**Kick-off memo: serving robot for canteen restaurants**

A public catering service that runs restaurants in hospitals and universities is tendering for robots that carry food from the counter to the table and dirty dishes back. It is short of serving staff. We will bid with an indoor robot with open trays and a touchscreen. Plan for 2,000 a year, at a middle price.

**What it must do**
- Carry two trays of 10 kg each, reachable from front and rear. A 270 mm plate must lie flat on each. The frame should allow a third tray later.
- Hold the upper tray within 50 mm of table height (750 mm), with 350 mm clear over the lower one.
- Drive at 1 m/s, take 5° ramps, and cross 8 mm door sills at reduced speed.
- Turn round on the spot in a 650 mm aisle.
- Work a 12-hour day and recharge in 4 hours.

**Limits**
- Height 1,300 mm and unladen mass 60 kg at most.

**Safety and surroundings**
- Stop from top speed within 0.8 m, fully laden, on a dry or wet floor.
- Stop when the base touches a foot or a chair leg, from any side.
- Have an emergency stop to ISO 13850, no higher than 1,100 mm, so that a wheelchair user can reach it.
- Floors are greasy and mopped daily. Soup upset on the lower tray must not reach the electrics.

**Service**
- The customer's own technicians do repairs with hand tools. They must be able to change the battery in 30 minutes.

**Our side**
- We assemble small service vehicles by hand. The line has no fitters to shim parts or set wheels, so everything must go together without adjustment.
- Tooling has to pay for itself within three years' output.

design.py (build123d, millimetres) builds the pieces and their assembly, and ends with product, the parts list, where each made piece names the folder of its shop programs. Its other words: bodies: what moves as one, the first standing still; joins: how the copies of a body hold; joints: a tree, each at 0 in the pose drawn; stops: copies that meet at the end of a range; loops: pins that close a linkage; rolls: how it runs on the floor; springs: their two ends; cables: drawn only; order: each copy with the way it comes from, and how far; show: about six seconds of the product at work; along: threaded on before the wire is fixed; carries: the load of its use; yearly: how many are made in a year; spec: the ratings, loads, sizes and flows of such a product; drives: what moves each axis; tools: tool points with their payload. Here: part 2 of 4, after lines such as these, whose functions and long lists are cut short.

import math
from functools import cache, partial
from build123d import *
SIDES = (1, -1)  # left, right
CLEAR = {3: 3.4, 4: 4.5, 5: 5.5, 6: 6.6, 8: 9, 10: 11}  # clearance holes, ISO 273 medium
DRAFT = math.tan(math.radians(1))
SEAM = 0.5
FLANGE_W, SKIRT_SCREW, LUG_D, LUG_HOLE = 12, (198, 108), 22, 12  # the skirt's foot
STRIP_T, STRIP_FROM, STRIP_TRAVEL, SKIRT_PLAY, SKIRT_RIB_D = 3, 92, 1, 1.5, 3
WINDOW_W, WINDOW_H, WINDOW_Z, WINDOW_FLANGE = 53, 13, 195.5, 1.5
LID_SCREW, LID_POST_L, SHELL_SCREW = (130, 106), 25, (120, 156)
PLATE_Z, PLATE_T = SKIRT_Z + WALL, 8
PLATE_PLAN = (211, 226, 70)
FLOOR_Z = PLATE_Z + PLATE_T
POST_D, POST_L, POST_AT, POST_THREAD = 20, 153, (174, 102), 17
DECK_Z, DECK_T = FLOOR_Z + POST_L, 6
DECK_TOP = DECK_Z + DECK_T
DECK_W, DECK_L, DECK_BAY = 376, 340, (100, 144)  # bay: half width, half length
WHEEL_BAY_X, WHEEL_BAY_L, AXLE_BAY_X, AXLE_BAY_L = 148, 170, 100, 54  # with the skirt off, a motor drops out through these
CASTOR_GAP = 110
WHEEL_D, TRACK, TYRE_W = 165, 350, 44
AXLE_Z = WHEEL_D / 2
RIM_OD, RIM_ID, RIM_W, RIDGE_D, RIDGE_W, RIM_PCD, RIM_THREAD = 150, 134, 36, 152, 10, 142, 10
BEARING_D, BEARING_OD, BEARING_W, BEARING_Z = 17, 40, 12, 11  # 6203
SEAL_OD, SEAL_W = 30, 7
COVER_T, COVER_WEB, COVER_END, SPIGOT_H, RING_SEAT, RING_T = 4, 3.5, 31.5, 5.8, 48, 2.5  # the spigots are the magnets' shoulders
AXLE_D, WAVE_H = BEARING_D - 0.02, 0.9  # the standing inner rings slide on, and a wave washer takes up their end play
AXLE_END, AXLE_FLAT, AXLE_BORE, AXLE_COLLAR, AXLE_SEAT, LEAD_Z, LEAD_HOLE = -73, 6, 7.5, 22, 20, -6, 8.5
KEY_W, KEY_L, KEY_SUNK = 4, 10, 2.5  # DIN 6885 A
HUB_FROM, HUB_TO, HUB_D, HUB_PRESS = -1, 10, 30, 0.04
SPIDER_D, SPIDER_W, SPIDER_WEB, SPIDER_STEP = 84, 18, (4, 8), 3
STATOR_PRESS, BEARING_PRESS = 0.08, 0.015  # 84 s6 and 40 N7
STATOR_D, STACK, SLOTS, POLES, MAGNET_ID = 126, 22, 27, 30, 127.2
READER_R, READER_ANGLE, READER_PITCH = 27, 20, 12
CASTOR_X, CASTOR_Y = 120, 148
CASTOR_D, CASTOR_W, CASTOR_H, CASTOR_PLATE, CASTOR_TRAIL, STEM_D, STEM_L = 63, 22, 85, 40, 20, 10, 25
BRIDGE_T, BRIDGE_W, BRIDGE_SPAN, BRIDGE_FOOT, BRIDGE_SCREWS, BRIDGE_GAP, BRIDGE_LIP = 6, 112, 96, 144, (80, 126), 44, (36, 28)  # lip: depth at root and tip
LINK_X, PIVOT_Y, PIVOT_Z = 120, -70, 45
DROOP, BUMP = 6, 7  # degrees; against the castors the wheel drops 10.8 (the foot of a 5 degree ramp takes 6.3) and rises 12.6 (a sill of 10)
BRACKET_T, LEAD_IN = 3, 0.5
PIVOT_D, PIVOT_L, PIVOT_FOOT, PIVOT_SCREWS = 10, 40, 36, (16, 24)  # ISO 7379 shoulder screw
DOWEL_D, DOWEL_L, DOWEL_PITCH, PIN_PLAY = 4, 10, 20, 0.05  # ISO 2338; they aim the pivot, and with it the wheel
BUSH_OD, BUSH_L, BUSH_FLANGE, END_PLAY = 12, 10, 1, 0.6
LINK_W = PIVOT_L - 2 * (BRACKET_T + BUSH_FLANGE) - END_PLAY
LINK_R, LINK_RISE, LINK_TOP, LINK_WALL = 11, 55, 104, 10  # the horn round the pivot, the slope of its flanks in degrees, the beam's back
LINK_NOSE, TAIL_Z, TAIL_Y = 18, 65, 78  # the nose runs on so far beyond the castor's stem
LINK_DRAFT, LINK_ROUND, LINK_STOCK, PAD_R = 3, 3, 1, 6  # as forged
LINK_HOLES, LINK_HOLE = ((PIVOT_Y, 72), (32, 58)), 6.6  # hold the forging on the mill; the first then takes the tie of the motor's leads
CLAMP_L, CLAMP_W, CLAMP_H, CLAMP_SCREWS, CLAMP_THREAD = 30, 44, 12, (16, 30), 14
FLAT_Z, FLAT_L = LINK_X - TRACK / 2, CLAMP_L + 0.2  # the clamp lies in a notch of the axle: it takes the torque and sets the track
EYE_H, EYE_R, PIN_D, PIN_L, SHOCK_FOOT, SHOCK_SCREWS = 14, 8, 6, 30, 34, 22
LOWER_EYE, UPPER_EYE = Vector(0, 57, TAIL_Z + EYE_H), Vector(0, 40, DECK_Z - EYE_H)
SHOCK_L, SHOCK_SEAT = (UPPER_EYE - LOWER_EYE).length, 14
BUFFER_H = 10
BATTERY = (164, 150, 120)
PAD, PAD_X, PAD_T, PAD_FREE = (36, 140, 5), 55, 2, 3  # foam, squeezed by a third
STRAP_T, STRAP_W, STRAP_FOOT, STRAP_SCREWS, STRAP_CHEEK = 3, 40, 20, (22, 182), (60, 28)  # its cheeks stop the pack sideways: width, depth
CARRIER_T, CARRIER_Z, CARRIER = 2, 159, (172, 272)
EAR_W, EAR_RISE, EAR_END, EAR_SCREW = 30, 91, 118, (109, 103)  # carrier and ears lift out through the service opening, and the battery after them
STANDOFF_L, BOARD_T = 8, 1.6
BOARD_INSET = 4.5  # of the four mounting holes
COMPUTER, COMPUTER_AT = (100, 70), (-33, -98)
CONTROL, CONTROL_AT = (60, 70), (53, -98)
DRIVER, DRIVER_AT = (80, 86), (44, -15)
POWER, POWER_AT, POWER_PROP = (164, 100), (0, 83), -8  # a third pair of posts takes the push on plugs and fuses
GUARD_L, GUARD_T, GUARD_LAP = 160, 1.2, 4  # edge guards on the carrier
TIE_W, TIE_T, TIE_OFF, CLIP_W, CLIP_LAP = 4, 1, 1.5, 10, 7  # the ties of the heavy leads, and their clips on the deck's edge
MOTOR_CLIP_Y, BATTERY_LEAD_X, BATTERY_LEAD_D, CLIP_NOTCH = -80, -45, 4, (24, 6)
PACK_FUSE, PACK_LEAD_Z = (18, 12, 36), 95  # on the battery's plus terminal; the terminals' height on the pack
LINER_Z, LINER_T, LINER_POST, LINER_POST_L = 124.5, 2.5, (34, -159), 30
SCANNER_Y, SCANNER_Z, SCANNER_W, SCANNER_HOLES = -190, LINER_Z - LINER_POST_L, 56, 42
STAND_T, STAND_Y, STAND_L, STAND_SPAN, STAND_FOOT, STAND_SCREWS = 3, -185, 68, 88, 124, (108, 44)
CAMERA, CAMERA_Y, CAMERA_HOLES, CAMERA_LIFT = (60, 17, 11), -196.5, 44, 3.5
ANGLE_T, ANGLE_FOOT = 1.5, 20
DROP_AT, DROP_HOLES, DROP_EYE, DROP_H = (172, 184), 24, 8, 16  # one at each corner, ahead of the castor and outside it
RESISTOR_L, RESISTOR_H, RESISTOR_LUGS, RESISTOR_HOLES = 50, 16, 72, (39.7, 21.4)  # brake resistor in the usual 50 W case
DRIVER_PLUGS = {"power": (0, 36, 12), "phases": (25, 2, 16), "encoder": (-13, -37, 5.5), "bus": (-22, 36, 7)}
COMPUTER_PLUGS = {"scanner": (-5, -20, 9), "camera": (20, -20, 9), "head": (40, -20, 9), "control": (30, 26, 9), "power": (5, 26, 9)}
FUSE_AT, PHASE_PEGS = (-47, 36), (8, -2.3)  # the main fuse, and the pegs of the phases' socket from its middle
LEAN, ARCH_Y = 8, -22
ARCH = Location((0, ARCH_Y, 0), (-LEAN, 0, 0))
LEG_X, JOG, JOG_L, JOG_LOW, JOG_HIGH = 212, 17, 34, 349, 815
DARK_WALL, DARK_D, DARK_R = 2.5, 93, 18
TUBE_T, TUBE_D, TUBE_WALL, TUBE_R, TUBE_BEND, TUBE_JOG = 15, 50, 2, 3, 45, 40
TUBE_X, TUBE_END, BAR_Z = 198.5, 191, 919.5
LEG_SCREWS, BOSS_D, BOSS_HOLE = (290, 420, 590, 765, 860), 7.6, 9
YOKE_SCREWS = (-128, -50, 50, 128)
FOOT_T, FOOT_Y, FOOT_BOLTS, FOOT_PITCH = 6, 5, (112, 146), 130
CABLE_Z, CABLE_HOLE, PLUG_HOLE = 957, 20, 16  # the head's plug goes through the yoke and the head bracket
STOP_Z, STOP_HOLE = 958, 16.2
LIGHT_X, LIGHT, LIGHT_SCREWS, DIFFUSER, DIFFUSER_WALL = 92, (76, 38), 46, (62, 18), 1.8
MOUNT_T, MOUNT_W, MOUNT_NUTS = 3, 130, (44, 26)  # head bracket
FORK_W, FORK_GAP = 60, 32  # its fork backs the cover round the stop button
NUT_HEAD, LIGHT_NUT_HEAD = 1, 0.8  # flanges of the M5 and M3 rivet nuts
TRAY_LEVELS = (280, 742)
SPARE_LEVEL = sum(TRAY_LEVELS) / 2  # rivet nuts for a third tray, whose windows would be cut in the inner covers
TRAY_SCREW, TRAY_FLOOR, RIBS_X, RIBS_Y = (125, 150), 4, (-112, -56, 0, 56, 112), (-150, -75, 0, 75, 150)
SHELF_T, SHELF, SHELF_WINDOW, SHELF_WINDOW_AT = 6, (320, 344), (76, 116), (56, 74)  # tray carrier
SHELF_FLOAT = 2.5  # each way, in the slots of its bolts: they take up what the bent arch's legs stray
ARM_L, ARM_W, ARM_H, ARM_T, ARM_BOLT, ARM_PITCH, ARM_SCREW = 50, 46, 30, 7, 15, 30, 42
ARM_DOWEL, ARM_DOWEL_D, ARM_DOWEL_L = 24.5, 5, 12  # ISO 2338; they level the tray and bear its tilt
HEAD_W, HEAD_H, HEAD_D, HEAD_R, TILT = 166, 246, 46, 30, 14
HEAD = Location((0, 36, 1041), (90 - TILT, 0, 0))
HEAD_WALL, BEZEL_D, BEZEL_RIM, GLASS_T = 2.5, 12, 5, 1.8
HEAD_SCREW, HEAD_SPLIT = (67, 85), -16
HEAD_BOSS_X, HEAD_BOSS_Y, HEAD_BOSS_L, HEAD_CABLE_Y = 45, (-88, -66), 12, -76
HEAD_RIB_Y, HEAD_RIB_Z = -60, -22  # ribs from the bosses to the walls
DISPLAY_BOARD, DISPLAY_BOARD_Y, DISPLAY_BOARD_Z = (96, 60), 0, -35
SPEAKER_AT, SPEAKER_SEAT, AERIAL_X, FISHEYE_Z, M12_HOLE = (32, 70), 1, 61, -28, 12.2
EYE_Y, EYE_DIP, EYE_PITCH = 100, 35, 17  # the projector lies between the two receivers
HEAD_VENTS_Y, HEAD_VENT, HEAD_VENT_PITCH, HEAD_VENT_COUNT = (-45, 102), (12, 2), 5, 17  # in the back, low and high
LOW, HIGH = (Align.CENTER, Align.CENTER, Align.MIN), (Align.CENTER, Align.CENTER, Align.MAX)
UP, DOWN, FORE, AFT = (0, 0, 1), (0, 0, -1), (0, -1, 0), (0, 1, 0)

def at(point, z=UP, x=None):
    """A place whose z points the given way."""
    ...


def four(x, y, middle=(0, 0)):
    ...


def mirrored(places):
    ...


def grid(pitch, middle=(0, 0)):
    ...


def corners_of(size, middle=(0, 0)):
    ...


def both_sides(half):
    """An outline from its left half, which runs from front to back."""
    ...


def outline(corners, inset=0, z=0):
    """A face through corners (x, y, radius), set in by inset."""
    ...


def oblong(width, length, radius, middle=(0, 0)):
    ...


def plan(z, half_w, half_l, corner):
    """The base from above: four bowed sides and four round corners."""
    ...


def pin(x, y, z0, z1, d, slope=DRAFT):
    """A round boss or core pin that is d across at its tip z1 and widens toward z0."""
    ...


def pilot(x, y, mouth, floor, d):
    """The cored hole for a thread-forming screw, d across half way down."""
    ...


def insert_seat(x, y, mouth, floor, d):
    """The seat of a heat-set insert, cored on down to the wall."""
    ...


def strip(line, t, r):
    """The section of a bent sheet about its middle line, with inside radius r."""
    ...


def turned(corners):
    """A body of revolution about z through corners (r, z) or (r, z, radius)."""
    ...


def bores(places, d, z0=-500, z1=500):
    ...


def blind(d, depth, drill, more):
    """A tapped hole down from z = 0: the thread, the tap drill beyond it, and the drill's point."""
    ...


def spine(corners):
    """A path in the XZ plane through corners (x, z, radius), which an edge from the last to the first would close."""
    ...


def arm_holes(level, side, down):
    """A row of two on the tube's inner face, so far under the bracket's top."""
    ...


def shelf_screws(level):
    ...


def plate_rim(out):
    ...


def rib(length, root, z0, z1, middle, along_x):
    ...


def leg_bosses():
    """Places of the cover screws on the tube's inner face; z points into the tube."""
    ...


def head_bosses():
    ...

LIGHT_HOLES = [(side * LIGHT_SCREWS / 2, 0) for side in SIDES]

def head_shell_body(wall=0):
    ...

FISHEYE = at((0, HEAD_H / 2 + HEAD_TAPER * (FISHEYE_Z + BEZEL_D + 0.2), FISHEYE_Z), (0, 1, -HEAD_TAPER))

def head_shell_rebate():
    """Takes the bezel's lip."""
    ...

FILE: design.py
def head_ribs():
    root, length = HEAD_WALL - HEAD_D - 1, HEAD_H / 2 + HEAD_RIB_Y
    with BuildPart() as ribs:
        add(rib(HEAD_W, 1.8, root, HEAD_RIB_Z, (0, HEAD_RIB_Y), True))
        add([rib(length, 1.8, root, HEAD_RIB_Z, (side * HEAD_BOSS_X, HEAD_RIB_Y - length / 2), False) for side in SIDES])
        add(head_shell_body(1), mode=Mode.INTERSECT)
    return ribs.part


def head_shell_moulding():
    floor, foot = HEAD_WALL - HEAD_D, -HEAD_D - HEAD_BOSS_L
    posts, speakers = corners_of(DISPLAY_BOARD, (0, DISPLAY_BOARD_Y)), [(side * SPEAKER_AT[0], SPEAKER_AT[1]) for side in SIDES]
    with BuildPart() as shell:
        add(head_shell_body())
        add(head_shell_body(HEAD_WALL), mode=Mode.SUBTRACT)
        add(head_shell_rebate(), mode=Mode.SUBTRACT)
        add(head_ribs())
        add([pin(x, y, 1 - HEAD_D, foot, 10.4) for x, y in head_bosses()])
        add([core for x, y in head_bosses() for core in insert_seat(x, y, foot, -HEAD_D, 6)], mode=Mode.SUBTRACT)
        add([pin(x, y, floor - 1, DISPLAY_BOARD_Z, 6) for x, y in posts])
        add([pilot(x, y, DISPLAY_BOARD_Z, floor - 0.5, 2.25) for x, y in posts], mode=Mode.SUBTRACT)
        add(bores(four(*HEAD_SCREW), CLEAR[3]), mode=Mode.SUBTRACT)
        add(bores([(0, HEAD_CABLE_Y)], M12_HOLE), mode=Mode.SUBTRACT)
        with BuildSketch(Plane.XY.offset(floor)):  # seats of the speakers
            with Locations(*speakers):
                Circle(20.5)
                Circle(17.4, mode=Mode.SUBTRACT)
        extrude(amount=SPEAKER_SEAT)
        with BuildSketch(Plane.XY.offset(floor + 1)):  # their grilles, and the vents
            with Locations(*speakers), GridLocations(0, 4, 1, 7):
                SlotOverall(23, 2)
            with Locations(*((0, y) for y in HEAD_VENTS_Y)), GridLocations(HEAD_VENT_PITCH, 0, HEAD_VENT_COUNT, 1):
                SlotOverall(*HEAD_VENT, rotation=90)
        extrude(amount=-HEAD_WALL - 2, mode=Mode.SUBTRACT)
    return shell.part


def make_head_shell():
    with BuildPart() as shell:
        add(head_shell_moulding())
        add(FISHEYE * pin(0, 0, 1, -HEAD_WALL - 1, M12_HOLE, 0), mode=Mode.SUBTRACT)
    return shell.part


# ---- Chassis

ANGLE_SCREWS = [(side * 12, CAMERA_Y + 14) for side in SIDES]
FOOT_HOLES = [(x, FOOT_Y + k * FOOT_PITCH / 2) for x in FOOT_BOLTS for k in SIDES]
SHOCK_HOLES = [(0, k * SHOCK_SCREWS / 2) for k in SIDES]
DOWEL_HOLES = [(0, k * DOWEL_PITCH / 2) for k in SIDES]
DROPS = [Pos(x, y, FLOOR_Z) * Rot(0, 0, -math.copysign(45, x * y)) for y in (-DROP_AT[1], DROP_AT[1]) for x in (DROP_AT[0], -DROP_AT[0])]  # in the castors' order
BRIDGE_HOLES, STAND_HOLES = grid(BRIDGE_SCREWS, (0, CASTOR_Y)), grid(STAND_SCREWS, (0, STAND_Y))
RESISTOR_FEET = [(k * RESISTOR_HOLES[0] / 2, k * RESISTOR_HOLES[1] / 2) for k in SIDES]
PLATE_TAPS = {3: [tuple((place * Pos(k * DROP_HOLES / 2, 0)).position)[:2] for place in DROPS for k in SIDES], 4: four(*SKIRT_SCREW) + STAND_HOLES,
              5: mirrored(grid(PIVOT_SCREWS, (LINK_X, PIVOT_Y))) + grid(STRAP_SCREWS), 6: mirrored([(LINK_X, LOWER_EYE.Y)]) + BRIDGE_HOLES}
PLATE_DOWELS = mirrored([(LINK_X, PIVOT_Y + y) for _, y in DOWEL_HOLES])
DECK_TAPS = {4: four(*LID_SCREW) + four(*SHELL_SCREW) + four(*EAR_SCREW) + ANGLE_SCREWS, 5: mirrored([(LINK_X, UPPER_EYE.Y + y) for _, y in SHOCK_HOLES])}
BRIDGE_TAPS = {3: [(x, CASTOR_Y + y) for x, y in RESISTOR_FEET]}
STAND_TAPS = {4: mirrored([LINER_POST])}
SHELF_TAPS = {4: four(*TRAY_SCREW)}
CLINCH_HOLE, STANDOFF_HOLE = 10.5, 4.2


def tapped(taps):
    return [hole for d, places in taps.items() for hole in bores(places, d)]


def make_bottom_plate():
    with BuildPart() as plate:
        with BuildSketch() as blank:
            add(plan(0, *PLATE_PLAN))
            with Locations(*mirrored([(WHEEL_BAY_X + WHEEL_BAY_L / 2, 0)])):
                RectangleRounded(WHEEL_BAY_L, WHEEL_BAY_L, 8, mode=Mode.SUBTRACT)
            with Locations(*mirrored([(AXLE_BAY_X + AXLE_BAY_L, 0)])):
                RectangleRounded(2 * AXLE_BAY_L, AXLE_BAY_L, 6, mode=Mode.SUBTRACT)
            fillet([corner for corner in blank.vertices() if abs(corner.Y) < WHEEL_BAY_L / 2 + 1 and abs(corner.X) > TRACK / 2], 4)
            fillet([corner for corner in blank.vertices() if abs(corner.Y) < AXLE_BAY_L / 2 + 1 and abs(corner.X) > WHEEL_BAY_X - 1], 4)
            with Locations(*four(CASTOR_X, CASTOR_Y)):
                Circle(CASTOR_GAP / 2, mode=Mode.SUBTRACT)
            with Locations(*four(*POST_AT)):
                Circle(CLEAR[8] / 2, mode=Mode.SUBTRACT)
            with Locations(*four(*DROP_AT)):
                Circle(DROP_EYE / 2, mode=Mode.SUBTRACT)
            with Locations((0, 165)), GridLocations(18, 0, 5, 1):  # air comes in here
                SlotOverall(50, 8, rotation=90, mode=Mode.SUBTRACT)
        extrude(amount=PLATE_T)
        add([*tapped(PLATE_TAPS), *bores(PLATE_DOWELS, DOWEL_D)], mode=Mode.SUBTRACT)
    return plate.part


def make_deck():
    x, y, notch = DECK_W / 2, DECK_L / 2, TUBE_X - JOG - TUBE_T / 2 - 2
    half = [(40, CAMERA_Y + 0.5, 4), (56, -y, 10), (150, -y, 15), (x, -120, 15), (x, FOOT_Y - 28, 2), (notch, FOOT_Y - 28, 2),
            (notch, FOOT_Y + 28, 2), (x, FOOT_Y + 28, 2), (x, 120, 15), (150, y, 15)]
    with BuildPart() as deck:
        with BuildSketch():
            add(outline(both_sides(half)))
            RectangleRounded(2 * DECK_BAY[0], 2 * DECK_BAY[1], 6, mode=Mode.SUBTRACT)
            with Locations((BATTERY_LEAD_X, DECK_BAY[1])):  # the battery leads' clip stands back from the board carrier
                RectangleRounded(CLIP_NOTCH[0], 2 * CLIP_NOTCH[1], 3, mode=Mode.SUBTRACT)
            with Locations(*four(*POST_AT)):
                Circle(CLEAR[8] / 2, mode=Mode.SUBTRACT)
        extrude(amount=DECK_T)
        add([*tapped(DECK_TAPS), *bores(mirrored(FOOT_HOLES), CLINCH_HOLE)], mode=Mode.SUBTRACT)
    return deck.part


def make_post():
    with BuildPart() as post:
        Cylinder(POST_D / 2, POST_L, align=LOW)
        chamfer(post.edges().filter_by(GeomType.CIRCLE), 1)
        add([place * blind(8, POST_THREAD, 6.8, 4) for place in (at((0, 0, POST_L)), at((0, 0, 0), DOWN))], mode=Mode.SUBTRACT)
    return post.part


def hat(half_span, half_foot, z0, z1, t):
    """The section of a hat: outside half span, half length over the feet, underside of the feet and top of the crown."""
    half = [(half_span - t / 2, z1 - t / 2), (half_span - t / 2, z0 + t / 2), (half_foot, z0 + t / 2)]
    return strip([(-u, v) for u, v in half[::-1]] + half, t, t)


def make_castor_bridge():
    """It carries the rear castors. The hat's legs run on under the wings as tapered lips."""
    wing, top, (root, tip) = CASTOR_X + CASTOR_PLATE / 2 + 3, CASTOR_H + BRIDGE_T, BRIDGE_LIP
    with BuildPart() as bridge:
        with BuildSketch(Plane(origin=(0, CASTOR_Y, 0), x_dir=AFT, z_dir=(1, 0, 0))):
            add(hat(BRIDGE_SPAN / 2, BRIDGE_FOOT / 2, FLOOR_Z, top, BRIDGE_T))
        extrude(amount=wing, both=True)
        with BuildSketch(Plane.XZ):
            add(outline(both_sides([(BRIDGE_W / 2, 0, 0), (BRIDGE_W / 2, top - root, 4), (wing, top - tip, 4), (wing, top + 1, 0)])))
            with Locations((0, FLOOR_Z)):  # way for the battery strap's foot and for the air
                RectangleRounded(BRIDGE_GAP, BRIDGE_GAP, 6, mode=Mode.SUBTRACT)
        extrude(amount=-300, mode=Mode.INTERSECT)
        add([*bores(mirrored([(CASTOR_X, CASTOR_Y)]), CLEAR[STEM_D]), *bores(BRIDGE_HOLES, CLEAR[6]), *tapped(BRIDGE_TAPS)], mode=Mode.SUBTRACT)
    return bridge.part


def swung(point, angle):
    """Where a point of the rocker lies when it has turned so far."""
    pivot = Vector(0, PIVOT_Y, PIVOT_Z)
    return pivot + (Vector(point) - pivot).rotate(Axis.X, angle)


SHOCK_IN, SHOCK_OUT = (abs((UPPER_EYE - swung(LOWER_EYE, angle)).length - SHOCK_L) for angle in (BUMP, -DROOP))
LINK_POCKET = CLAMP_W / 2 + 1.5
PAD_Y = LINK_POCKET + LINK_WALL + PAD_R + 0.2  # where the flat of the shock bracket's pad begins
NOSE_TIP, CASTOR_SEAT_Y = -CASTOR_Y - LINK_NOSE, CASTOR_PLATE / 2 + 1 - CASTOR_Y  # the castor's seat runs between these


def link_outline():
    """Corners (y, z, radius) at the parting line. The tail's underside slopes, to lie flat on the buffer."""
    rise = math.radians(LINK_RISE)
    point = PIVOT_Z - LINK_R / math.cos(rise)
    flank = lambda z: (z - point) / math.tan(rise)
    sole = lambda y: swung((0, y, FLOOR_Z + BUFFER_H), DROOP).Z
    back, pad, seat = LINK_POCKET + LINK_WALL, TAIL_Z + 2 * LINK_STOCK, CASTOR_H - 2 * LINK_STOCK
    return [(PIVOT_Y, point, LINK_R), (PIVOT_Y - flank(seat), seat, 10), (NOSE_TIP, seat, 5), (NOSE_TIP, LINK_TOP, 8), (back - 12, LINK_TOP, 8), (back, LINK_TOP - 16, 8), (back, pad, 5),
            (TAIL_Y, pad, 5), (TAIL_Y, sole(TAIL_Y), 5), (LINK_POCKET, sole(LINK_POCKET), 6), (LINK_POCKET, AXLE_Z, 4), (PIVOT_Y + flank(AXLE_Z), AXLE_Z, 6)]


def link_forging():
    with BuildPart() as forging:
        with BuildSketch(Plane.YZ):
            add(outline(link_outline()))
        extrude(amount=LINK_W / 2 + LINK_STOCK, both=True, taper=LINK_DRAFT)
        faces = forging.faces().sort_by(Axis.X)
        fillet(faces[0].edges() + faces[-1].edges(), LINK_ROUND)
    return forging.part


LINK_TAPS = {5: [(x, LOWER_EYE.Y + y) for x, y in SHOCK_HOLES], 6: grid(CLAMP_SCREWS), STEM_D: [(0, -CASTOR_Y)]}


def make_link():
    """One forging for both sides. The pivot's bore and the seats of axle and castor are cut in one set-up, so the wheels run true."""
    with BuildPart() as link:
        add(link_forging())
        Box(LINK_W, 400, 400, mode=Mode.INTERSECT)
        with BuildSketch(Plane.YZ):
            with Locations((PIVOT_Y, PIVOT_Z)):
                Circle(BUSH_OD / 2)  # H7 seat of the bushes
            with Locations((0, AXLE_Z - 2)):
                SlotCenterToCenter(4, AXLE_D, rotation=90)  # half-round seat, open below
            with Locations((TAIL_Y, TAIL_Z + PAD_R)):
                SlotCenterToCenter(2 * (TAIL_Y - PAD_Y), 2 * PAD_R)
            with Locations((NOSE_TIP, CASTOR_H - PAD_R)):
                SlotCenterToCenter(2 * (CASTOR_SEAT_Y - NOSE_TIP), 2 * PAD_R)
            with Locations(*LINK_HOLES):
                Circle(LINK_HOLE / 2)
        extrude(amount=LINK_W, both=True, mode=Mode.SUBTRACT)
        add(lead_ins(LINK_W, PIVOT_Y, PIVOT_Z, BUSH_OD), mode=Mode.SUBTRACT)
        add([*bores(LINK_TAPS[5], 5, FLOOR_Z, TAIL_Z + 1), *bores(LINK_TAPS[STEM_D], STEM_D)], mode=Mode.SUBTRACT)
        add([at((x, y, AXLE_Z), DOWN) * blind(6, CLAMP_THREAD, 5, 3) for x, y in LINK_TAPS[6]], mode=Mode.SUBTRACT)
    return link.part


def lead_ins(width, y, z, d):
    """Countersinks at both ends of a bore along x."""
    return [at((side * width / 2, y, z), (side, 0, 0)) * pin(0, 0, 0, -LEAD_IN, d, 1) for side in SIDES]


def make_axle_clamp():
    """Lies in the axle's notch and draws the axle up into the link's seat."""
    with BuildPart() as clamp:
        Box(CLAMP_L, CLAMP_W, CLAMP_H, align=LOW)
        with Locations(*grid(CLAMP_SCREWS)):
            Hole(CLEAR[6] / 2, 2 * CLAMP_H)
    return clamp.part


def clevis(width, foot, height, eye, bore, screws, dowels=()):
    """A U bracket with a pin's hole in both cheeks."""
    t, x = BRACKET_T, (width - BRACKET_T) / 2
    with BuildPart() as bracket:
        with BuildSketch(Plane.XZ):
            add(strip([(-x, height + eye), (-x, t / 2), (x, t / 2), (x, height + eye)], t, t))
        extrude(amount=foot / 2, both=True)
        with BuildSketch(Plane.YZ):
            add(outline(both_sides([(foot / 2, -1, 0), (foot / 2, height, 6), (eye - 2, height + eye, 6)])))
            with Locations((0, height)):
                Circle(bore / 2, mode=Mode.SUBTRACT)
        extrude(amount=width, both=True, mode=Mode.INTERSECT)
        add([*lead_ins(width, 0, height, bore), *bores(screws, CLEAR[5], -1, t + 1), *bores(dowels, DOWEL_D + PIN_PLAY, -1, t + 1)], mode=Mode.SUBTRACT)
    return bracket.part


def make_pivot_bracket():
    return clevis(PIVOT_L, PIVOT_FOOT, PIVOT_Z - FLOOR_Z, LINK_R, PIVOT_D + PIN_PLAY, grid(PIVOT_SCREWS), DOWEL_HOLES)


def make_shock_bracket():
    return clevis(PIN_L, SHOCK_FOOT, EYE_H, EYE_R, PIN_D + PIN_PLAY, SHOCK_HOLES)


BATTERY_Z = FLOOR_Z + PAD_T
BATTERY_PLUS = Vector(BATTERY_LEAD_X + PACK_FUSE[0] / 2, BATTERY[1] / 2, BATTERY_Z + PACK_LEAD_Z)
STRAP_Z = BATTERY_Z + BATTERY[2] + PAD_T


def make_battery_strap():
    span, cheek, crown = BATTERY[1] / 2 + SEAM + STRAP_T, BATTERY[0] / 2 + SEAM + STRAP_T / 2, STRAP_Z + STRAP_T / 2
    with BuildPart() as strap:
        with BuildSketch(Plane.YZ):
            add(hat(span, span + STRAP_FOOT, FLOOR_Z, STRAP_Z + STRAP_T, STRAP_T))
        extrude(amount=STRAP_W / 2, both=True)
        with BuildSketch(Plane.XZ):
            add(strip([(-cheek, crown - STRAP_CHEEK[1]), (-cheek, crown), (cheek, crown), (cheek, crown - STRAP_CHEEK[1])], STRAP_T, STRAP_T))
        extrude(amount=STRAP_CHEEK[0] / 2, both=True)
        add(bores(grid(STRAP_SCREWS), CLEAR[5]), mode=Mode.SUBTRACT)
    return strap.part


def make_battery_pad():
    with BuildPart() as pad:
        with BuildSketch():
            RectangleRounded(*PAD)
        extrude(amount=PAD_FREE)
    return pad.part


POWER_HOLES = [*corners_of(POWER), *((POWER_PROP, k * (POWER[1] / 2 - BOARD_INSET)) for k in SIDES)]
STANDOFFS = [*corners_of(COMPUTER, COMPUTER_AT), *corners_of(CONTROL, CONTROL_AT), *mirrored(corners_of(DRIVER, DRIVER_AT)),
             *((POWER_AT[0] + x, POWER_AT[1] + y) for x, y in POWER_HOLES)]


def make_board_carrier():
    t = CARRIER_T
    low, high = CARRIER_Z + t / 2, DECK_TOP + t / 2
    with BuildPart() as carrier:
        with BuildSketch(Plane.XY.offset(CARRIER_Z)):
            RectangleRounded(*CARRIER, 4)
        extrude(amount=t)
        with BuildSketch(*(Plane.XZ.offset(way * EAR_SCREW[1]) for way in SIDES)):
            add(strip([(-EAR_END, high), (-EAR_RISE, high), (-EAR_RISE, low), (EAR_RISE, low), (EAR_RISE, high), (EAR_END, high)], t, t))
        extrude(amount=EAR_W / 2, both=True)
        add([*bores(four(*EAR_SCREW), CLEAR[4]), *bores(STANDOFFS, STANDOFF_HOLE)], mode=Mode.SUBTRACT)
    return carrier.part


def make_scanner_stand():
    """It also carries the posts of the slot's liner."""
    with BuildPart() as stand:
        with BuildSketch(Plane.XZ.offset(-STAND_Y)):
            add(hat(STAND_SPAN / 2, STAND_FOOT / 2, FLOOR_Z, SCANNER_Z, STAND_T))
        extrude(amount=STAND_L / 2, both=True)
        add([*bores(STAND_HOLES, CLEAR[4]), *bores(grid((SCANNER_HOLES, SCANNER_HOLES), (0, SCANNER_Y)), CLEAR[3]), *tapped(STAND_TAPS)], mode=Mode.SUBTRACT)
    return stand.part


CAMERA_SCREWS = [at((side * CAMERA_HOLES / 2, CAMERA_Y + ANGLE_T, WINDOW_Z + CAMERA_LIFT), AFT) for side in SIDES]


def make_camera_angle():
    y, z = CAMERA_Y + ANGLE_T / 2, DECK_TOP + ANGLE_T / 2
    with BuildPart() as angle:
        with BuildSketch(Plane.YZ):
            add(strip([(y, WINDOW_Z + CAMERA[1] / 2), (y, z), (y + ANGLE_FOOT, z)], ANGLE_T, ANGLE_T))
        extrude(amount=CAMERA[0] / 2 - 2, both=True)
        add([*bores(ANGLE_SCREWS, CLEAR[4]), *(place * pin(0, 0, 1, -3, CLEAR[3], 0) for place in CAMERA_SCREWS)], mode=Mode.SUBTRACT)
    return angle.part


def board(size, holes, pegs=(), peg_d=3):
    with BuildPart() as bare:
        with BuildSketch():
            RectangleRounded(*size, 2)
            with Locations(*holes):
                Circle(1.6, mode=Mode.SUBTRACT)
            for peg in pegs:
                with Locations(peg):
                    Circle(peg_d / 2, mode=Mode.SUBTRACT)
        extrude(amount=BOARD_T)
    return bare.part


def make_power_board():
    return board(POWER, POWER_HOLES, [FUSE_AT], 2.4)


def make_driver_board():
    x, y, _ = DRIVER_PLUGS["phases"]
    return board(DRIVER, corners_of(DRIVER), [(x + side * PHASE_PEGS[0], y + PHASE_PEGS[1]) for side in SIDES])


def make_control_board():
    return board(CONTROL, corners_of(CONTROL))


def make_light_board():
    return board(LIGHT, LIGHT_HOLES)


# ---- Hub motor

RIM_HOLES = [(RIM_PCD / 2 * math.cos(math.radians(a)), RIM_PCD / 2 * math.sin(math.radians(a))) for a in range(0, 360, 60)]
BEARING_END, COVER_FACE = BEARING_Z + BEARING_W, RIM_W / 2 + COVER_T
KEY_Z = (HUB_FROM + HUB_TO) / 2
WAVE_Z = BEARING_Z - WAVE_H
AXLE_PROFILE = [(AXLE_D / 2 - 1, BEARING_END), (AXLE_D / 2, BEARING_END - 1), (AXLE_D / 2, WAVE_Z), (AXLE_SEAT / 2 - 0.5, WAVE_Z), (AXLE_SEAT / 2, WAVE_Z - 0.5),
                (AXLE_SEAT / 2, HUB_FROM), (AXLE_COLLAR / 2, HUB_FROM), (AXLE_COLLAR / 2, -BEARING_Z), (AXLE_D / 2, -BEARING_Z), (AXLE_D / 2, AXLE_END + 1), (AXLE_D / 2 - 1, AXLE_END)]
AXLE_DEEP = LEAD_Z + LEAD_HOLE / 2 + 0.5


def make_axle():
    point = AXLE_BORE / 2 / math.tan(math.radians(70))
    with BuildPart() as axle:
        add(turned([(0, BEARING_END), *AXLE_PROFILE, (AXLE_BORE / 2, AXLE_END), (AXLE_BORE / 2, AXLE_DEEP), (0, AXLE_DEEP + point)]))
        with Locations((0, -AXLE_FLAT - 5, FLAT_Z)):  # notch for the clamp
            Box(20, 10, FLAT_L, mode=Mode.SUBTRACT)
        with BuildSketch(Plane.XZ.offset(AXLE_SEAT / 2 - KEY_SUNK)):
            with Locations((0, KEY_Z)):
                SlotOverall(KEY_L, KEY_W, rotation=90)
        extrude(amount=5, mode=Mode.SUBTRACT)
        add(at((0, 0, LEAD_Z), AFT) * pin(0, 0, 20, 0, LEAD_HOLE, 0), mode=Mode.SUBTRACT)  # the leads come out here
    return axle.part


RIM_PROFILE = [(RIM_OD / 2, RIM_W / 2), (RIM_OD / 2, RIDGE_W / 2), (RIDGE_D / 2, RIDGE_W / 2), (RIDGE_D / 2, -RIDGE_W / 2), (RIM_OD / 2, -RIDGE_W / 2), (RIM_OD / 2, -RIM_W / 2)]


def make_rim():
    """The magnets' back iron, with a ridge that keys the tyre."""
    r, z = RIM_ID / 2, RIM_W / 2
    with BuildPart() as rim:
        add(turned([*RIM_PROFILE, (r + 0.5, -z), (r, 0.5 - z), (r, z - 0.5), (r + 0.5, z)]))
        add([at((x, y, side * z), (0, 0, side)) * blind(4, RIM_THREAD, 3.3, 2.5) for x, y in RIM_HOLES for side in SIDES], mode=Mode.SUBTRACT)
    return rim.part


def make_tyre():
    r, z, lip = WHEEL_D / 2, TYRE_W / 2, RIM_OD / 2 + 0.3
    with BuildPart() as tyre:
        add(turned([*RIM_PROFILE, (lip, -z), (r - 1.2, -z, 5), (r, -2), (r, 2), (r - 1.2, z, 5), (lip, z)]))
    return tyre.part

def cover_profile(stock=0):
    """The motor cover's section; with stock, as it leaves the die."""
    cast, z0, under = 3 * DRAFT * bool(stock), RIM_W / 2, COVER_FACE - COVER_WEB
    seat, seal, spigot = (BEARING_OD - BEARING_PRESS) / 2 - stock, SEAL_OD / 2 - stock, RIM_ID / 2 - 0.02 + stock
    inside = [(seal, COVER_END), (seal - 7.5 * cast, BEARING_END + 1 - stock)] + ([] if stock else [(17.5, BEARING_END + 1), (17.5, BEARING_END)])
    inside += [(seat - 12 * cast, BEARING_END - stock)] + ([(seat, BEARING_Z - stock)] if stock else [(seat, BEARING_Z + 0.5), (seat + 0.5, BEARING_Z)])
    hub = [(RING_SEAT / 2 + stock, BEARING_Z - stock)] + ([] if stock else [(RING_SEAT / 2, BEARING_Z + RING_T), (RING_SEAT / 2 + 0.65, BEARING_Z + RING_T)]) + [(RING_SEAT / 2 + 0.9, under, 1.5)]
    nose = [(spigot - SPIGOT_H * cast, z0 - SPIGOT_H)] if stock else [(spigot - 0.5, z0 - SPIGOT_H), (spigot, z0 - SPIGOT_H + 0.5)]
    rim = [(RIM_ID / 2 - 3.3, under, 1.5), (RIM_ID / 2 - 3, z0 - SPIGOT_H), *nose, (spigot, z0 - stock), (RIM_OD / 2 - 0.2 + 0.5 * cast, z0 - stock), (RIM_OD / 2 - 0.4, COVER_FACE, 1)]
    return inside + hub + rim + [(24.6, COVER_FACE, 1.5), (24.3, BEARING_END + 4, 2), (19.3, BEARING_END + 4, 1.5), (19, COVER_END, 1)]


def cover_ribs():
    blade = Solid.make_loft([outline(oblong(42, width, 0, (43, 0)), z=z).outer_wire() for width, z in ((3.2, COVER_FACE - 1), (2.4, COVER_FACE + 5))], ruled=True)
    blade &= turned([(0, 0), (64, 0), (64, COVER_FACE - 0.5), (23, COVER_FACE + 3.5), (0, COVER_FACE + 3.5)])
    return [Rot(0, 0, angle) * blade for angle in range(30, 360, 60)]


def make_motor_cover():
    with BuildPart() as cover:
        add(turned(cover_profile()))
        add(cover_ribs())
        add(bores(RIM_HOLES, CLEAR[4]), mode=Mode.SUBTRACT)
    return cover.part


SPIDER = Rot(0, 0, -90)  # its keyway lies over the key
READER = Rot(0, 0, READER_ANGLE) * Pos(READER_R, 0, 0)
READER_HOLES = [tuple((SPIDER.inverse() * READER * Pos(0, k * READER_PITCH / 2)).position)[:2] for k in SIDES]


def spider_profile(stock=0):
    """The stator carrier's section; with stock, as it leaves the die."""
    cast, z, (w0, w1) = 3 * DRAFT * bool(stock), SPIDER_W / 2, SPIDER_WEB
    bore, seat = (AXLE_SEAT - HUB_PRESS) / 2 - stock, (SPIDER_D + STATOR_PRESS) / 2 + stock
    mouth = [(bore, HUB_FROM - stock)] if stock else [(bore, HUB_FROM + 0.5), (bore + 0.5, HUB_FROM)]
    nose = [(seat, -z)] if stock else [(seat - 0.5, -z), (seat, 0.5 - z)]
    return [(bore - 11 * cast, HUB_TO), *mouth, (HUB_D / 2 - 0.3, HUB_FROM - stock), (HUB_D / 2, w0, 1.5), (SPIDER_D / 2 - 4, w0, 1.5), (SPIDER_D / 2 - 3.3, -z), *nose,
            (seat + 0.4 * cast * SPIDER_W, SPIDER_STEP), (SPIDER_D / 2 + 1.5, SPIDER_STEP), (SPIDER_D / 2 + 1.25, z), (SPIDER_D / 2 - 3, z), (SPIDER_D / 2 - 4, w1), (HUB_D / 2, w1, 0.8), (HUB_D / 2 - 0.5, HUB_TO)]


KEYWAY_TO = AXLE_SEAT / 2 + KEY_W - KEY_SUNK + 0.3


def make_stator_carrier():
    with BuildPart() as spider:
        add(turned(spider_profile()))
        with Locations((KEYWAY_TO / 2, 0, KEY_Z)):
            Box(KEYWAY_TO, KEY_W, 20, mode=Mode.SUBTRACT)
        add(bores(READER_HOLES, CLEAR[3]), mode=Mode.SUBTRACT)
    return spider.part


# ---- Frame of the arch

def tube_line():
    low = TUBE_X - JOG
    half = [(low, TUBE_END), (low, JOG_LOW - TUBE_JOG / 2), (TUBE_X, JOG_LOW + TUBE_JOG / 2), (TUBE_X, JOG_HIGH - TUBE_JOG / 2), (low, JOG_HIGH + TUBE_JOG / 2), (low, BAR_Z)]
    return both_sides([(x, z, TUBE_BEND * (z > TUBE_END)) for x, z in half])


ALL_LEVELS = (TRAY_LEVELS[0], SPARE_LEVEL, TRAY_LEVELS[1])
ARM_NUTS = [ARCH.inverse() * place for level in ALL_LEVELS for side in SIDES for place in arm_holes(level, side, ARM_BOLT)]
ARM_DOWELS = [ARCH.inverse() * place for level in ALL_LEVELS for side in SIDES for place in arm_holes(level, side, ARM_DOWEL)]
BAR_NUTS = [at((x, y, BAR_Z + TUBE_T / 2)) for x, y in grid(MOUNT_NUTS)]
LEG_SEATS = [turn * place for turn in (Rot(0, 0, 0), Rot(0, 0, 180)) for place in leg_bosses()]
LIGHTS = [at((side * LIGHT_X, 0, BAR_Z - TUBE_T / 2 - LIGHT_NUT_HEAD), DOWN, (side, 0, 0)) for side in (-1, 1)]
LIGHT_SEATS = [place * Pos(x, y, -LIGHT_NUT_HEAD) for place in LIGHTS for x, y in LIGHT_HOLES]
# Each hole in the tube: its mouth (z points out of the metal), diameter and depth
TUBE_HOLES = [*((place, 7, 5) for place in ARM_NUTS + BAR_NUTS), *((place * Rot(180, 0, 0), BOSS_HOLE, TUBE_T + 4) for place in LEG_SEATS),
              *((at((x, TUBE_D / 2, BAR_Z), AFT), CLEAR[4], TUBE_D + 3) for x in YOKE_SCREWS), *((place, 5, 5) for place in LIGHT_SEATS)]


def make_arch_tube():
    with BuildPart() as tube:
        with BuildSketch(Plane.XY.offset(TUBE_END)):
            with Locations((TUBE_X - JOG, 0)):
                RectangleRounded(TUBE_T, TUBE_D, TUBE_R)
                RectangleRounded(TUBE_T - 2 * TUBE_WALL, TUBE_D - 2 * TUBE_WALL, TUBE_R - TUBE_WALL, mode=Mode.SUBTRACT)
        sweep(path=spine(tube_line()))
        add([place * pin(0, 0, 1, -depth, d, 0) for place, d, depth in TUBE_HOLES], mode=Mode.SUBTRACT)
        add([place * pin(0, 0, 1, -2 * TUBE_WALL, ARM_DOWEL_D + PIN_PLAY, 0) for place in ARM_DOWELS], mode=Mode.SUBTRACT)
    return tube.part


def make_arch_foot():
    """Symmetric about the leg, whose end stands in its slot."""
    x0, x1, x2, y = FOOT_BOLTS[0] - 12, FOOT_BOLTS[1] + 12, TUBE_X - JOG + 13, FOOT_PITCH / 2 + 12
    with BuildPart() as foot:
        with BuildSketch():
            add(outline([(x1, -y, 6), (x1, -33, 6), (x2, -33, 3), (x2, 33, 3), (x1, 33, 6), (x1, y, 6), (x0, y, 6), (x0, -y, 6)]))
            with Locations((TUBE_X - JOG, 0)):
                RectangleRounded(TUBE_T + 0.5, TUBE_D + 1.6, 2, mode=Mode.SUBTRACT)
            with Locations(*((x, y - FOOT_Y) for x, y in FOOT_HOLES)):
                Circle(CLEAR[8] / 2, mode=Mode.SUBTRACT)
        extrude(amount=FOOT_T)
    return foot.part


MOUNT_FACE = ARCH.inverse() * HEAD * at((0, 0, -HEAD_D - HEAD_BOSS_L - MOUNT_T), DOWN, (-1, 0, 0))  # back of the bracket's upright
MOUNT_Z = BAR_Z + TUBE_T / 2 + NUT_HEAD
MOUNT_HOLES = [*((MOUNT_FACE * Pos(x, y), CLEAR[5]) for x, y in head_bosses()), (MOUNT_FACE * Pos(0, HEAD_CABLE_Y), PLUG_HOLE)]


def make_head_bracket():
    top = (MOUNT_FACE * Pos(0, HEAD_BOSS_Y[1] + 9, -MOUNT_T / 2)).position
    low, fork = MOUNT_Z + MOUNT_T / 2, DARK_D / 2 - DARK_WALL - SEAM - MOUNT_T / 2
    corner = top.Y - (top.Z - low) * math.tan(math.radians(TILT - LEAN))
    with BuildPart() as bracket:
        with BuildSketch(Plane.YZ):
            add(strip([(top.Y, top.Z), (corner, low), (fork, low), (fork, STOP_Z + FORK_GAP / 2)], MOUNT_T, MOUNT_T))
        extrude(amount=MOUNT_W / 2, both=True)
        with BuildSketch(Plane.XY.offset(MOUNT_Z)):  # the head's bolts are reached beside the fork
            with Locations(*mirrored([(FORK_W / 2 + 30, TUBE_D / 2 - 3 + 30)])):
                RectangleRounded(60, 60, 4)
        extrude(amount=60, mode=Mode.SUBTRACT)
        with BuildSketch(Plane.XZ.offset(-fork)):
            with Locations((0, STOP_Z + FORK_GAP / 2)):
                SlotCenterToCenter(FORK_GAP, FORK_GAP, rotation=90)
        extrude(amount=MOUNT_T, both=True, mode=Mode.SUBTRACT)
        add(bores(grid(MOUNT_NUTS), CLEAR[5], MOUNT_Z - 1, MOUNT_Z + 5), mode=Mode.SUBTRACT)
        add([place * pin(0, 0, 1, -MOUNT_T - 1, d, 0) for place, d in MOUNT_HOLES], mode=Mode.SUBTRACT)
    return bracket.part


ARM_SECTION = [(0, 0, 0.5), (0, -ARM_H, 0.5), (ARM_T, -ARM_H, 1), (ARM_T, -ARM_T - 1.5, 1.5), (ARM_L, -ARM_T + 0.5, 2), (ARM_L, 0, 1)]


def make_tray_bracket():
    with BuildPart() as arm:
        with BuildSketch(Plane.XZ):
            add(outline(ARM_SECTION))
        extrude(amount=ARM_W / 2, both=True)
        add([at((0, k * ARM_PITCH / 2, -down), (1, 0, 0)) * pin(0, 0, -1, ARM_T + 1, d, 0) for down, d in ((ARM_BOLT, CLEAR[5]), (ARM_DOWEL, ARM_DOWEL_D)) for k in SIDES], mode=Mode.SUBTRACT)
        add(bores([(ARM_SCREW, k * ARM_PITCH / 2) for k in SIDES], 5), mode=Mode.SUBTRACT)
    return arm.part


def make_tray_carrier():
    """One plate for both levels, with a set of slots for each."""
    with BuildPart() as shelf:
        with BuildSketch():
            RectangleRounded(*SHELF, 50)
            with Locations(*four(*SHELF_WINDOW_AT)):
                RectangleRounded(*SHELF_WINDOW, 12, mode=Mode.SUBTRACT)
            with Locations(*(place for level in TRAY_LEVELS for place in shelf_screws(level))):
                SlotCenterToCenter(2 * SHELF_FLOAT, CLEAR[5], mode=Mode.SUBTRACT)
        extrude(amount=SHELF_T)
        add(tapped(SHELF_TAPS), mode=Mode.SUBTRACT)
    return shelf.part


# ---- Bought parts

BUTTON_HEAD = {3: (5.7, 1.65, 2), 4: (7.6, 2.2, 2.5), 5: (9.5, 2.75, 3), 6: (10.5, 3.3, 4), 8: (14, 4.4, 5)}  # ISO 7380: across, high, key
CAP_HEAD = {4: (7, 4, 3), 5: (8.5, 5, 4), 6: (10, 6, 5)}  # ISO 4762
WASHER = {5: (5.3, 10, 1), 8: (8.4, 16, 1.6), 10: (10.5, 20, 2)}  # ISO 7089: bore, outside, thickness
LOCK_NUT = {5: (8, 4.7, 6.2), 8: (13, 6.8, 9.2), 10: (16, 8.4, 11.4)}  # ISO 7040: flats, hexagon's height, whole height


def socketed(corners, top, key):
    with BuildPart() as screw:
        add(turned(corners))
        with BuildSketch(Plane.XY.offset(top)):
            RegularPolygon(key / 2, 6, major_radius=False)
        extrude(amount=-key / 2, mode=Mode.SUBTRACT)
    return screw.part


def shank(d, length):
    return [(0, -length), (0.38 * d, -length), (d / 2, 0.12 * d - length), (d / 2, 0)]


@cache
def make_button_screw(d, length):
    across, high, key = BUTTON_HEAD[d]
    return socketed([*shank(d, length), (across / 2, 0), (across / 2, 0.15 * high), (0.45 * across, 0.45 * high), (0.65 * key, high), (0, high)], high, key)


@cache
def make_cap_screw(d, length):
    across, high, key = CAP_HEAD[d]
    return socketed([*shank(d, length), (across / 2, 0), (across / 2, 0.9 * high), (0.45 * across, high), (0, high)], high, key)


@cache
def make_shoulder_screw(d, length, thread, thread_l, head, high, key):
    """ISO 7379; z = 0 is the end of the shoulder."""
    neck = 0.39 * thread
    return socketed([*shank(thread, thread_l)[:3], (thread / 2, -2.4), (neck, -2.4), (neck, 0), (d / 2 - 0.3, 0), (d / 2, 0.3), (d / 2, length), (head / 2, length),
                     (head / 2, length + high - 0.5), (head / 2 - 0.5, length + high), (0, length + high)], length + high, key)


@cache
def make_tapping_screw(d, length):
    with BuildPart() as screw:
        add(turned([(0, -length), (0.1 * d, -length), (d / 2, 0.8 * d - length), (d / 2, 0), (0.95 * d, 0), (0.95 * d, 0.48 * d), (0.63 * d, 0.83 * d), (0, 0.83 * d)]))
        with Locations((0, 0, 0.83 * d)), PolarLocations(0, 2, angular_range=180):
            Box(d, 0.2 * d, 0.9 * d, mode=Mode.SUBTRACT)
    return screw.part


@cache
def make_nut(d, flats, high, whole=0):
    with BuildPart() as nut:
        with BuildSketch():
            RegularPolygon(flats / 2, 6, major_radius=False)
        extrude(amount=high)
        if whole:
            Cylinder(0.47 * flats, whole, align=LOW)
        Hole(d / 2)
    return nut.part


def lock_nut(d):
    return make_nut(d, *LOCK_NUT[d])


@cache
def make_ring(bore, outside, z0, z1):
    with BuildPart() as ring:
        add(turned([(bore / 2, z0), (outside / 2, z0), (outside / 2, z1), (bore / 2, z1)]))
    return ring.part


def washer(d):
    bore, outside, thickness = WASHER[d]
    return make_ring(bore, outside, 0, thickness)


def round_part(corners):
    with BuildPart() as part:
        add(turned(corners))
    return part.part


def make_rivet_nut():
    return round_part([(2.8, NUT_HEAD), (5, NUT_HEAD), (5, 0), (3.45, 0), (3.45, -11.6), (3.05, -12), (2.5, -12), (2.5, -6.5), (2.8, -6.5)])


def make_light_nut():
    return round_part([(1.75, LIGHT_NUT_HEAD), (3.5, LIGHT_NUT_HEAD), (3.5, 0), (2.45, 0), (2.45, -8.3), (2.15, -8.6), (1.5, -8.6), (1.5, -4.2), (1.75, -4.2)])


def make_clinch_nut():
    return round_part([(4, -1.4), (CLINCH_HOLE / 2, -1.4), (CLINCH_HOLE / 2, 0), (6.35, 0), (6.35, 5.5), (4, 5.5)])


def make_bush():
    return round_part([(5, BUSH_FLANGE), (9, BUSH_FLANGE), (9, 0), (6, 0), (6, 1.8 - BUSH_L), (5.5, 1 - BUSH_L), (5, 1 - BUSH_L)])


@cache
def make_dowel(d, length):
    return round_part([(0, 0), (0.4 * d, 0), (d / 2, 0.1 * d), (d / 2, length - 0.1 * d), (0.4 * d, length), (0, length)])


def make_wave_washer():
    """17.2 x 24 x 0.25 with three waves, at its working height."""
    t, turns = 0.25, [math.radians(angle) for angle in range(0, 360, 10)]
    wave = lambda r: Edge.make_spline([(r * math.cos(a), r * math.sin(a), (WAVE_H - t) / 2 * (1 + math.cos(3 * a))) for a in turns], periodic=True)
    with BuildPart() as spring:
        extrude(Face.make_surface_from_curves(wave(17.2 / 2), wave(24 / 2)), amount=t, dir=UP)
    return spring.part


def make_lead_sleeve():
    return make_ring(LEAD_HOLE - 1.2, LEAD_HOLE - 0.05, AXLE_COLLAR / 2 - 6, AXLE_COLLAR / 2 + 1)


PHASE_D, SENSE_D, SENSE_DROP = 2, 2.2, 2.4  # the leads in the axle's bore: three side by side, the sensors' under them


def make_potting():
    """Seals the axle's bore round the leads and takes their pull."""
    with BuildPart() as potting:
        with BuildSketch():
            Circle(AXLE_BORE / 2 - 0.02)
            SlotOverall(3 * PHASE_D, PHASE_D, mode=Mode.SUBTRACT)
            with Locations((0, -SENSE_DROP)):
                Circle(SENSE_D / 2, mode=Mode.SUBTRACT)
        extrude(amount=12)
    return potting.part


def make_buffer():
    return round_part([(0, -8), (3, -8), (3, 0), (10, 0), (9.5, BUFFER_H, 1), (0, BUFFER_H)])


def make_hexagon_post(length):
    with BuildPart() as post:
        with BuildSketch():
            RegularPolygon(3.5, 6, major_radius=False)
        extrude(amount=length)
        Cylinder(2, 6, align=HIGH)
        add(bores([(0, 0)], 4, length - 10, length), mode=Mode.SUBTRACT)
    return post.part


PARALLEL_KEY_B = 4  # width
PARALLEL_KEY_H = 4  # height
PARALLEL_KEY_L = 10  # length over the round ends
PARALLEL_KEY_CHAMFER = 0.2  # chamfer of the long edges


def make_parallel_key_key():
    with BuildPart() as key:
        with BuildSketch():
            SlotOverall(PARALLEL_KEY_L, PARALLEL_KEY_B)
        extrude(amount=PARALLEL_KEY_H)
        chamfer(key.faces().sort_by(Axis.Z)[0].edges() + key.faces().sort_by(Axis.Z)[-1].edges(), PARALLEL_KEY_CHAMFER)
    return key.part


def make_shaft_seal():
    """17 x 30 x 7, drawn with its air side on z = 0."""
    r, out = AXLE_D / 2, SEAL_OD / 2
    return round_part([(out - 0.45, 0), (out, 0.7), (out, 6.3), (out - 0.45, SEAL_W), (13.3, SEAL_W), (13.2, 2), (10.6, 2), (11.2, 5), (10.4, 6.6), (r, 5), (9.9, 2), (10, 0)])


def make_end_cap():
    out = SEAL_OD / 2
    return round_part([(0, 0), (out - 0.45, 0), (out, 0.7), (out, 6.3), (out - 0.45, SEAL_W), (13.2, SEAL_W), (13.2, 1.8), (0, 1.8)])


def make_stator():
    """Laminated stack with its coils, and the Hall board on which the leads end."""
    with BuildPart() as stator:
        with BuildSketch(Plane.XY.offset(-STACK / 2)):
            Circle(SPIDER_D / 2 + 5)
            with PolarLocations(STATOR_D / 2 - 9, SLOTS):
                Rectangle(17, 5.5)
            with PolarLocations(STATOR_D / 2 - 1, SLOTS):
                Rectangle(3, 12)
            Circle(STATOR_D / 2, mode=Mode.INTERSECT)
        extrude(amount=STACK)
        with PolarLocations(STATOR_D / 2 - 9.5, SLOTS):
            Box(11, 9.5, STACK + 6)
        add(bores([(0, 0)], SPIDER_D), mode=Mode.SUBTRACT)
        add(bores([(0, 0)], SPIDER_D + 3.4, SPIDER_STEP, STACK), mode=Mode.SUBTRACT)
        with Locations((0, SPIDER_D / 2 - 3.5, -STACK / 2)):
            Box(26, 13, 1.6, align=HIGH)
    return stator.part


def make_magnets():
    with BuildPart() as magnets:
        Cylinder(RIM_ID / 2 - 0.05, STACK + 2)
        Cylinder(MAGNET_ID / 2, STACK + 2, mode=Mode.SUBTRACT)
        with PolarLocations(MAGNET_ID / 2, POLES):
            Box(5, 1, STACK + 2, mode=Mode.SUBTRACT)
    return magnets.part


def make_encoder_head():
    with BuildPart() as head:
        with Locations((0, 0, SPIDER_WEB[0])):
            Box(9, 20, SPIDER_WEB[0] + BEARING_Z - 0.8, align=HIGH)
        add(bores([(0, k * READER_PITCH / 2) for k in SIDES], 3, SPIDER_WEB[0] - 7, SPIDER_WEB[0]), mode=Mode.SUBTRACT)
    return head.part


# Swivel castor: the plate's top is z = 0 and the wheel trails at +y
CASTOR_AXLE = (0, CASTOR_TRAIL, CASTOR_D / 2 - CASTOR_H)


def make_castor_plate():
    """With the upper race, the king pin and the threaded stem, whose tip takes a key."""
    r, stem = CASTOR_PLATE / 2, STEM_D / 2
    return socketed([(0, STEM_L), (stem - 1, STEM_L), (stem, STEM_L - 1), (stem, 0), (r, 0, 2), (r, -5.9), (4, -5.9), (4, -12.2), (5.8, -12.2), (3.6, -14), (0, -14)], STEM_L, 5)


def make_castor_fork():
    _, y, z = CASTOR_AXLE
    with BuildPart() as fork:
        with BuildSketch(Plane.XZ):
            add(strip([(-13.5, -CASTOR_H), (-13.5, -11), (13.5, -11), (13.5, -CASTOR_H)], 2, 3))
        extrude(amount=CASTOR_D, both=True)
        with BuildSketch(Plane.YZ):
            add(outline([(20, -9, 0), (-20, -9, 0), (-20, -18, 0), (y - 2, z - 10, 7), (y + 10, z - 5, 7)]))
        extrude(amount=CASTOR_D, both=True, mode=Mode.INTERSECT)
        add(turned([(0, -10), (20, -10), (18.4, -6), (0, -6)]))  # lower race
        add(bores([(0, 0)], 8.2), mode=Mode.SUBTRACT)
        add(at(CASTOR_AXLE, (1, 0, 0)) * turned([(0, -18), (4.8, -18), (4.8, -14), (3, -14), (3, 14), (4.8, 14), (4.8, 18), (0, 18)]))
    return fork.part


def make_castor_wheel():
    r, w = CASTOR_D / 2, CASTOR_W / 2
    half = [(3.1, 12.3), (7.4, 12.3), (7.4, 4), (r - 8.5, 4), (r - 8.5, w), (r, w, 3.2)]
    with BuildPart() as wheel:
        add(at(CASTOR_AXLE, (1, 0, 0)) * turned([*half, *((c[0], -c[1], *c[2:]) for c in half[::-1])]))
    return wheel.part


# Shock absorber, along z from its lower eye
SHOCK_TUBE, PISTON_Z, SPRING_D, SPRING_WIRE = 54.5, 33, 28, 1.8


def with_eye(corners, z):
    with BuildPart() as part:
        add(turned(corners))
        with Locations(at((0, 0, z), (1, 0, 0))):
            Cylinder(7, PIN_L - 2 * BRACKET_T - 1)
            Cylinder(PIN_D / 2 + 0.05, PIN_L, mode=Mode.SUBTRACT)
    return part.part


def make_shock_body():
    top = PISTON_Z + 4 + SHOCK_OUT + SEAM
    return with_eye([(0, 4), (6, 4), (6, SHOCK_SEAT - 3), (15, SHOCK_SEAT - 3), (15, SHOCK_SEAT), (9.5, SHOCK_SEAT), (9.5, SHOCK_TUBE), (4.05, SHOCK_TUBE),
                     (4.05, top), (7.05, top), (7.05, SHOCK_SEAT + 2), (0, SHOCK_SEAT + 2)], 0)


def make_shock_rod():
    """With its piston, its rubber bump stop and the upper spring seat."""
    seat, bump = SHOCK_L - SHOCK_SEAT, SHOCK_TUBE + SHOCK_IN
    return with_eye([(0, PISTON_Z), (7, PISTON_Z), (7, PISTON_Z + 4), (4, PISTON_Z + 4), (4, bump), (7.5, bump), (9.5, seat), (15, seat), (15, seat + 3), (6, seat + 3), (6, SHOCK_L - 4), (0, SHOCK_L - 4)], SHOCK_L)


def make_shock_spring():
    return make_ring(SPRING_D - 2 * SPRING_WIRE, SPRING_D, 0, SHOCK_L - 2 * SHOCK_SEAT)


def make_battery():
    with BuildPart() as battery:
        Box(*BATTERY, align=LOW)
        fillet(battery.edges(), 4)
        with Locations(BATTERY_PLUS - (0, 0, BATTERY_Z)):  # the pack's fuse, bolted on the plus terminal under an insulating cap
            Box(*PACK_FUSE, align=(Align.CENTER, Align.MIN, Align.CENTER))
        fillet(battery.faces().sort_by(Axis.Y)[-1].edges(), 2)
    return battery.part


def make_edge_guard():
    """Along x; the sheet's edge lies at y = 0, and the sheet runs on toward -y."""
    half = CARRIER_T / 2 + GUARD_T
    with BuildPart() as guard:
        with BuildSketch(Plane.YZ):
            add(outline([(-GUARD_LAP, -half, 0.5), (GUARD_T, -half, 1.5), (GUARD_T, half, 1.5), (-GUARD_LAP, half, 0.5)]))
            Rectangle(2 * GUARD_LAP, CARRIER_T, align=(Align.MAX, Align.CENTER), mode=Mode.SUBTRACT)
        extrude(amount=GUARD_L / 2, both=True)
    return guard.part


MOTOR_BUNDLE, BATTERY_BUNDLE = (AXLE_BORE + 0.1, AXLE_BORE), (2 * BATTERY_LEAD_D + 0.6, BATTERY_LEAD_D + 0.3)


def tie_reach(bundle):
    """From the face that holds a tie to the middle of its leads."""
    return TIE_OFF + TIE_T + bundle[1] / 2


def tie_loop(bundle):
    """The closed strap; the leads run along z, in front of the face y = 0."""
    with BuildPart() as loop:
        with BuildSketch(Plane.XY.offset(-TIE_W / 2)):
            with Locations((0, -tie_reach(bundle))):
                SlotOverall(*(size + 2 * TIE_T for size in bundle))
                SlotOverall(*bundle, mode=Mode.SUBTRACT)
            Rectangle(TIE_W, TIE_OFF + TIE_T / 2, align=(Align.CENTER, Align.MAX))
        extrude(amount=TIE_W)
    return loop.part


def make_lead_tie():
    with BuildPart() as tie:
        add(tie_loop(MOTOR_BUNDLE))
        add(at((0, 0, 0), AFT) * turned([(0, -1), (5, -1), (5, 0), (LINK_HOLE / 2, 0), (LINK_HOLE / 2, 8), (1.5, 10), (0, 10)]))
    return tie.part


def make_edge_clip(bundle):
    """The deck's edge lies at y = 0."""
    with BuildPart() as clip:
        add(tie_loop(bundle))
        with BuildSketch(Plane.YZ):
            add(outline(oblong(CLIP_LAP + TIE_OFF, DECK_T + 2 * TIE_OFF, 1, ((CLIP_LAP - TIE_OFF) / 2, 0))))
            Rectangle(CLIP_LAP, DECK_T, align=(Align.MIN, Align.CENTER), mode=Mode.SUBTRACT)
        extrude(amount=CLIP_W / 2, both=True)
    return clip.part


def make_switching_strip():
    """The front one, stuck round the bottom plate's rim."""
    with BuildPart() as switch:
        with BuildSketch():
            add(plate_rim(STRIP_T))
            add(plate_rim(0), mode=Mode.SUBTRACT)
        extrude(amount=PLATE_T)
        split(bisect_by=Plane.XZ.offset(STRIP_FROM), keep=Keep.TOP)
    return switch.part


def make_computer():
    with BuildPart() as computer:
        add(board(COMPUTER, corners_of(COMPUTER)))
        with Locations((-6, 3, BOARD_T)):  # finned sink on the processor
            Box(64, 32, 5, align=LOW)
            with GridLocations(5.6, 0, 12, 1):
                Box(1.6, 32, 15, align=LOW)
        with Locations((-6, 3, BOARD_T + 15)):  # its fan
            Box(30, 30, 10, align=LOW)
            Cylinder(13.8, 10, align=LOW, mode=Mode.SUBTRACT)
            Cylinder(8, 9.5, align=LOW)
            with PolarLocations(10, 7):
                Box(6.5, 0.8, 8, rotation=(35, 0, 0), align=LOW)
        for x, y, high in COMPUTER_PLUGS.values():  # low wire-to-board headers, for USB and Ethernet too
            with Locations((x, y, BOARD_T)):
                Box(13, 6, high - BOARD_T, align=LOW)
    return computer.part


def make_scanner():
    with BuildPart() as scanner:
        Box(SCANNER_W, SCANNER_W, 26, align=LOW)
        fillet(scanner.edges().filter_by(Axis.Z), 6)
        add(turned([(0, 26), (25, 26), (24, 52, 4), (0, 52)]))
        add(bores(grid((SCANNER_HOLES, SCANNER_HOLES)), 3, 0, 7), mode=Mode.SUBTRACT)
    return scanner.part


def make_depth_camera():
    """z = 0 is its back."""
    with BuildPart() as camera:
        with BuildSketch():
            RectangleRounded(*CAMERA[:2], 3)
        extrude(amount=CAMERA[2])
        with Locations((0, 0, CAMERA[2])), GridLocations(EYE_PITCH, 0, 3, 1):
            Cylinder(3, 1.6, mode=Mode.SUBTRACT)
        add(bores([(side * CAMERA_HOLES / 2, CAMERA_LIFT) for side in SIDES], 3, 0, 6), mode=Mode.SUBTRACT)
    return camera.part


def make_drop_sensor():
    with BuildPart() as sensor:
        Box(DROP_HOLES + 8, 11, 3, align=LOW)
        Box(16, 11, DROP_H, align=LOW)
        add(bores([(side * DROP_HOLES / 2, 0) for side in SIDES], CLEAR[3]), mode=Mode.SUBTRACT)
    return sensor.part


def make_brake_resistor():
    with BuildPart() as resistor:
        Box(RESISTOR_L, RESISTOR_H, RESISTOR_H, align=LOW)
        with Locations(*RESISTOR_FEET):
            Box(10, 8, 2, align=LOW)
        with Locations(at((0, 0, RESISTOR_H / 2), (1, 0, 0))):
            Cylinder(1.5, RESISTOR_LUGS)
        add(bores(RESISTOR_FEET, 3.2), mode=Mode.SUBTRACT)
        with Locations(*((x, y, 2) for x, y in RESISTOR_FEET)):  # room for the screws' heads
            Cylinder(3.2, RESISTOR_H, align=LOW, mode=Mode.SUBTRACT)
    return resistor.part
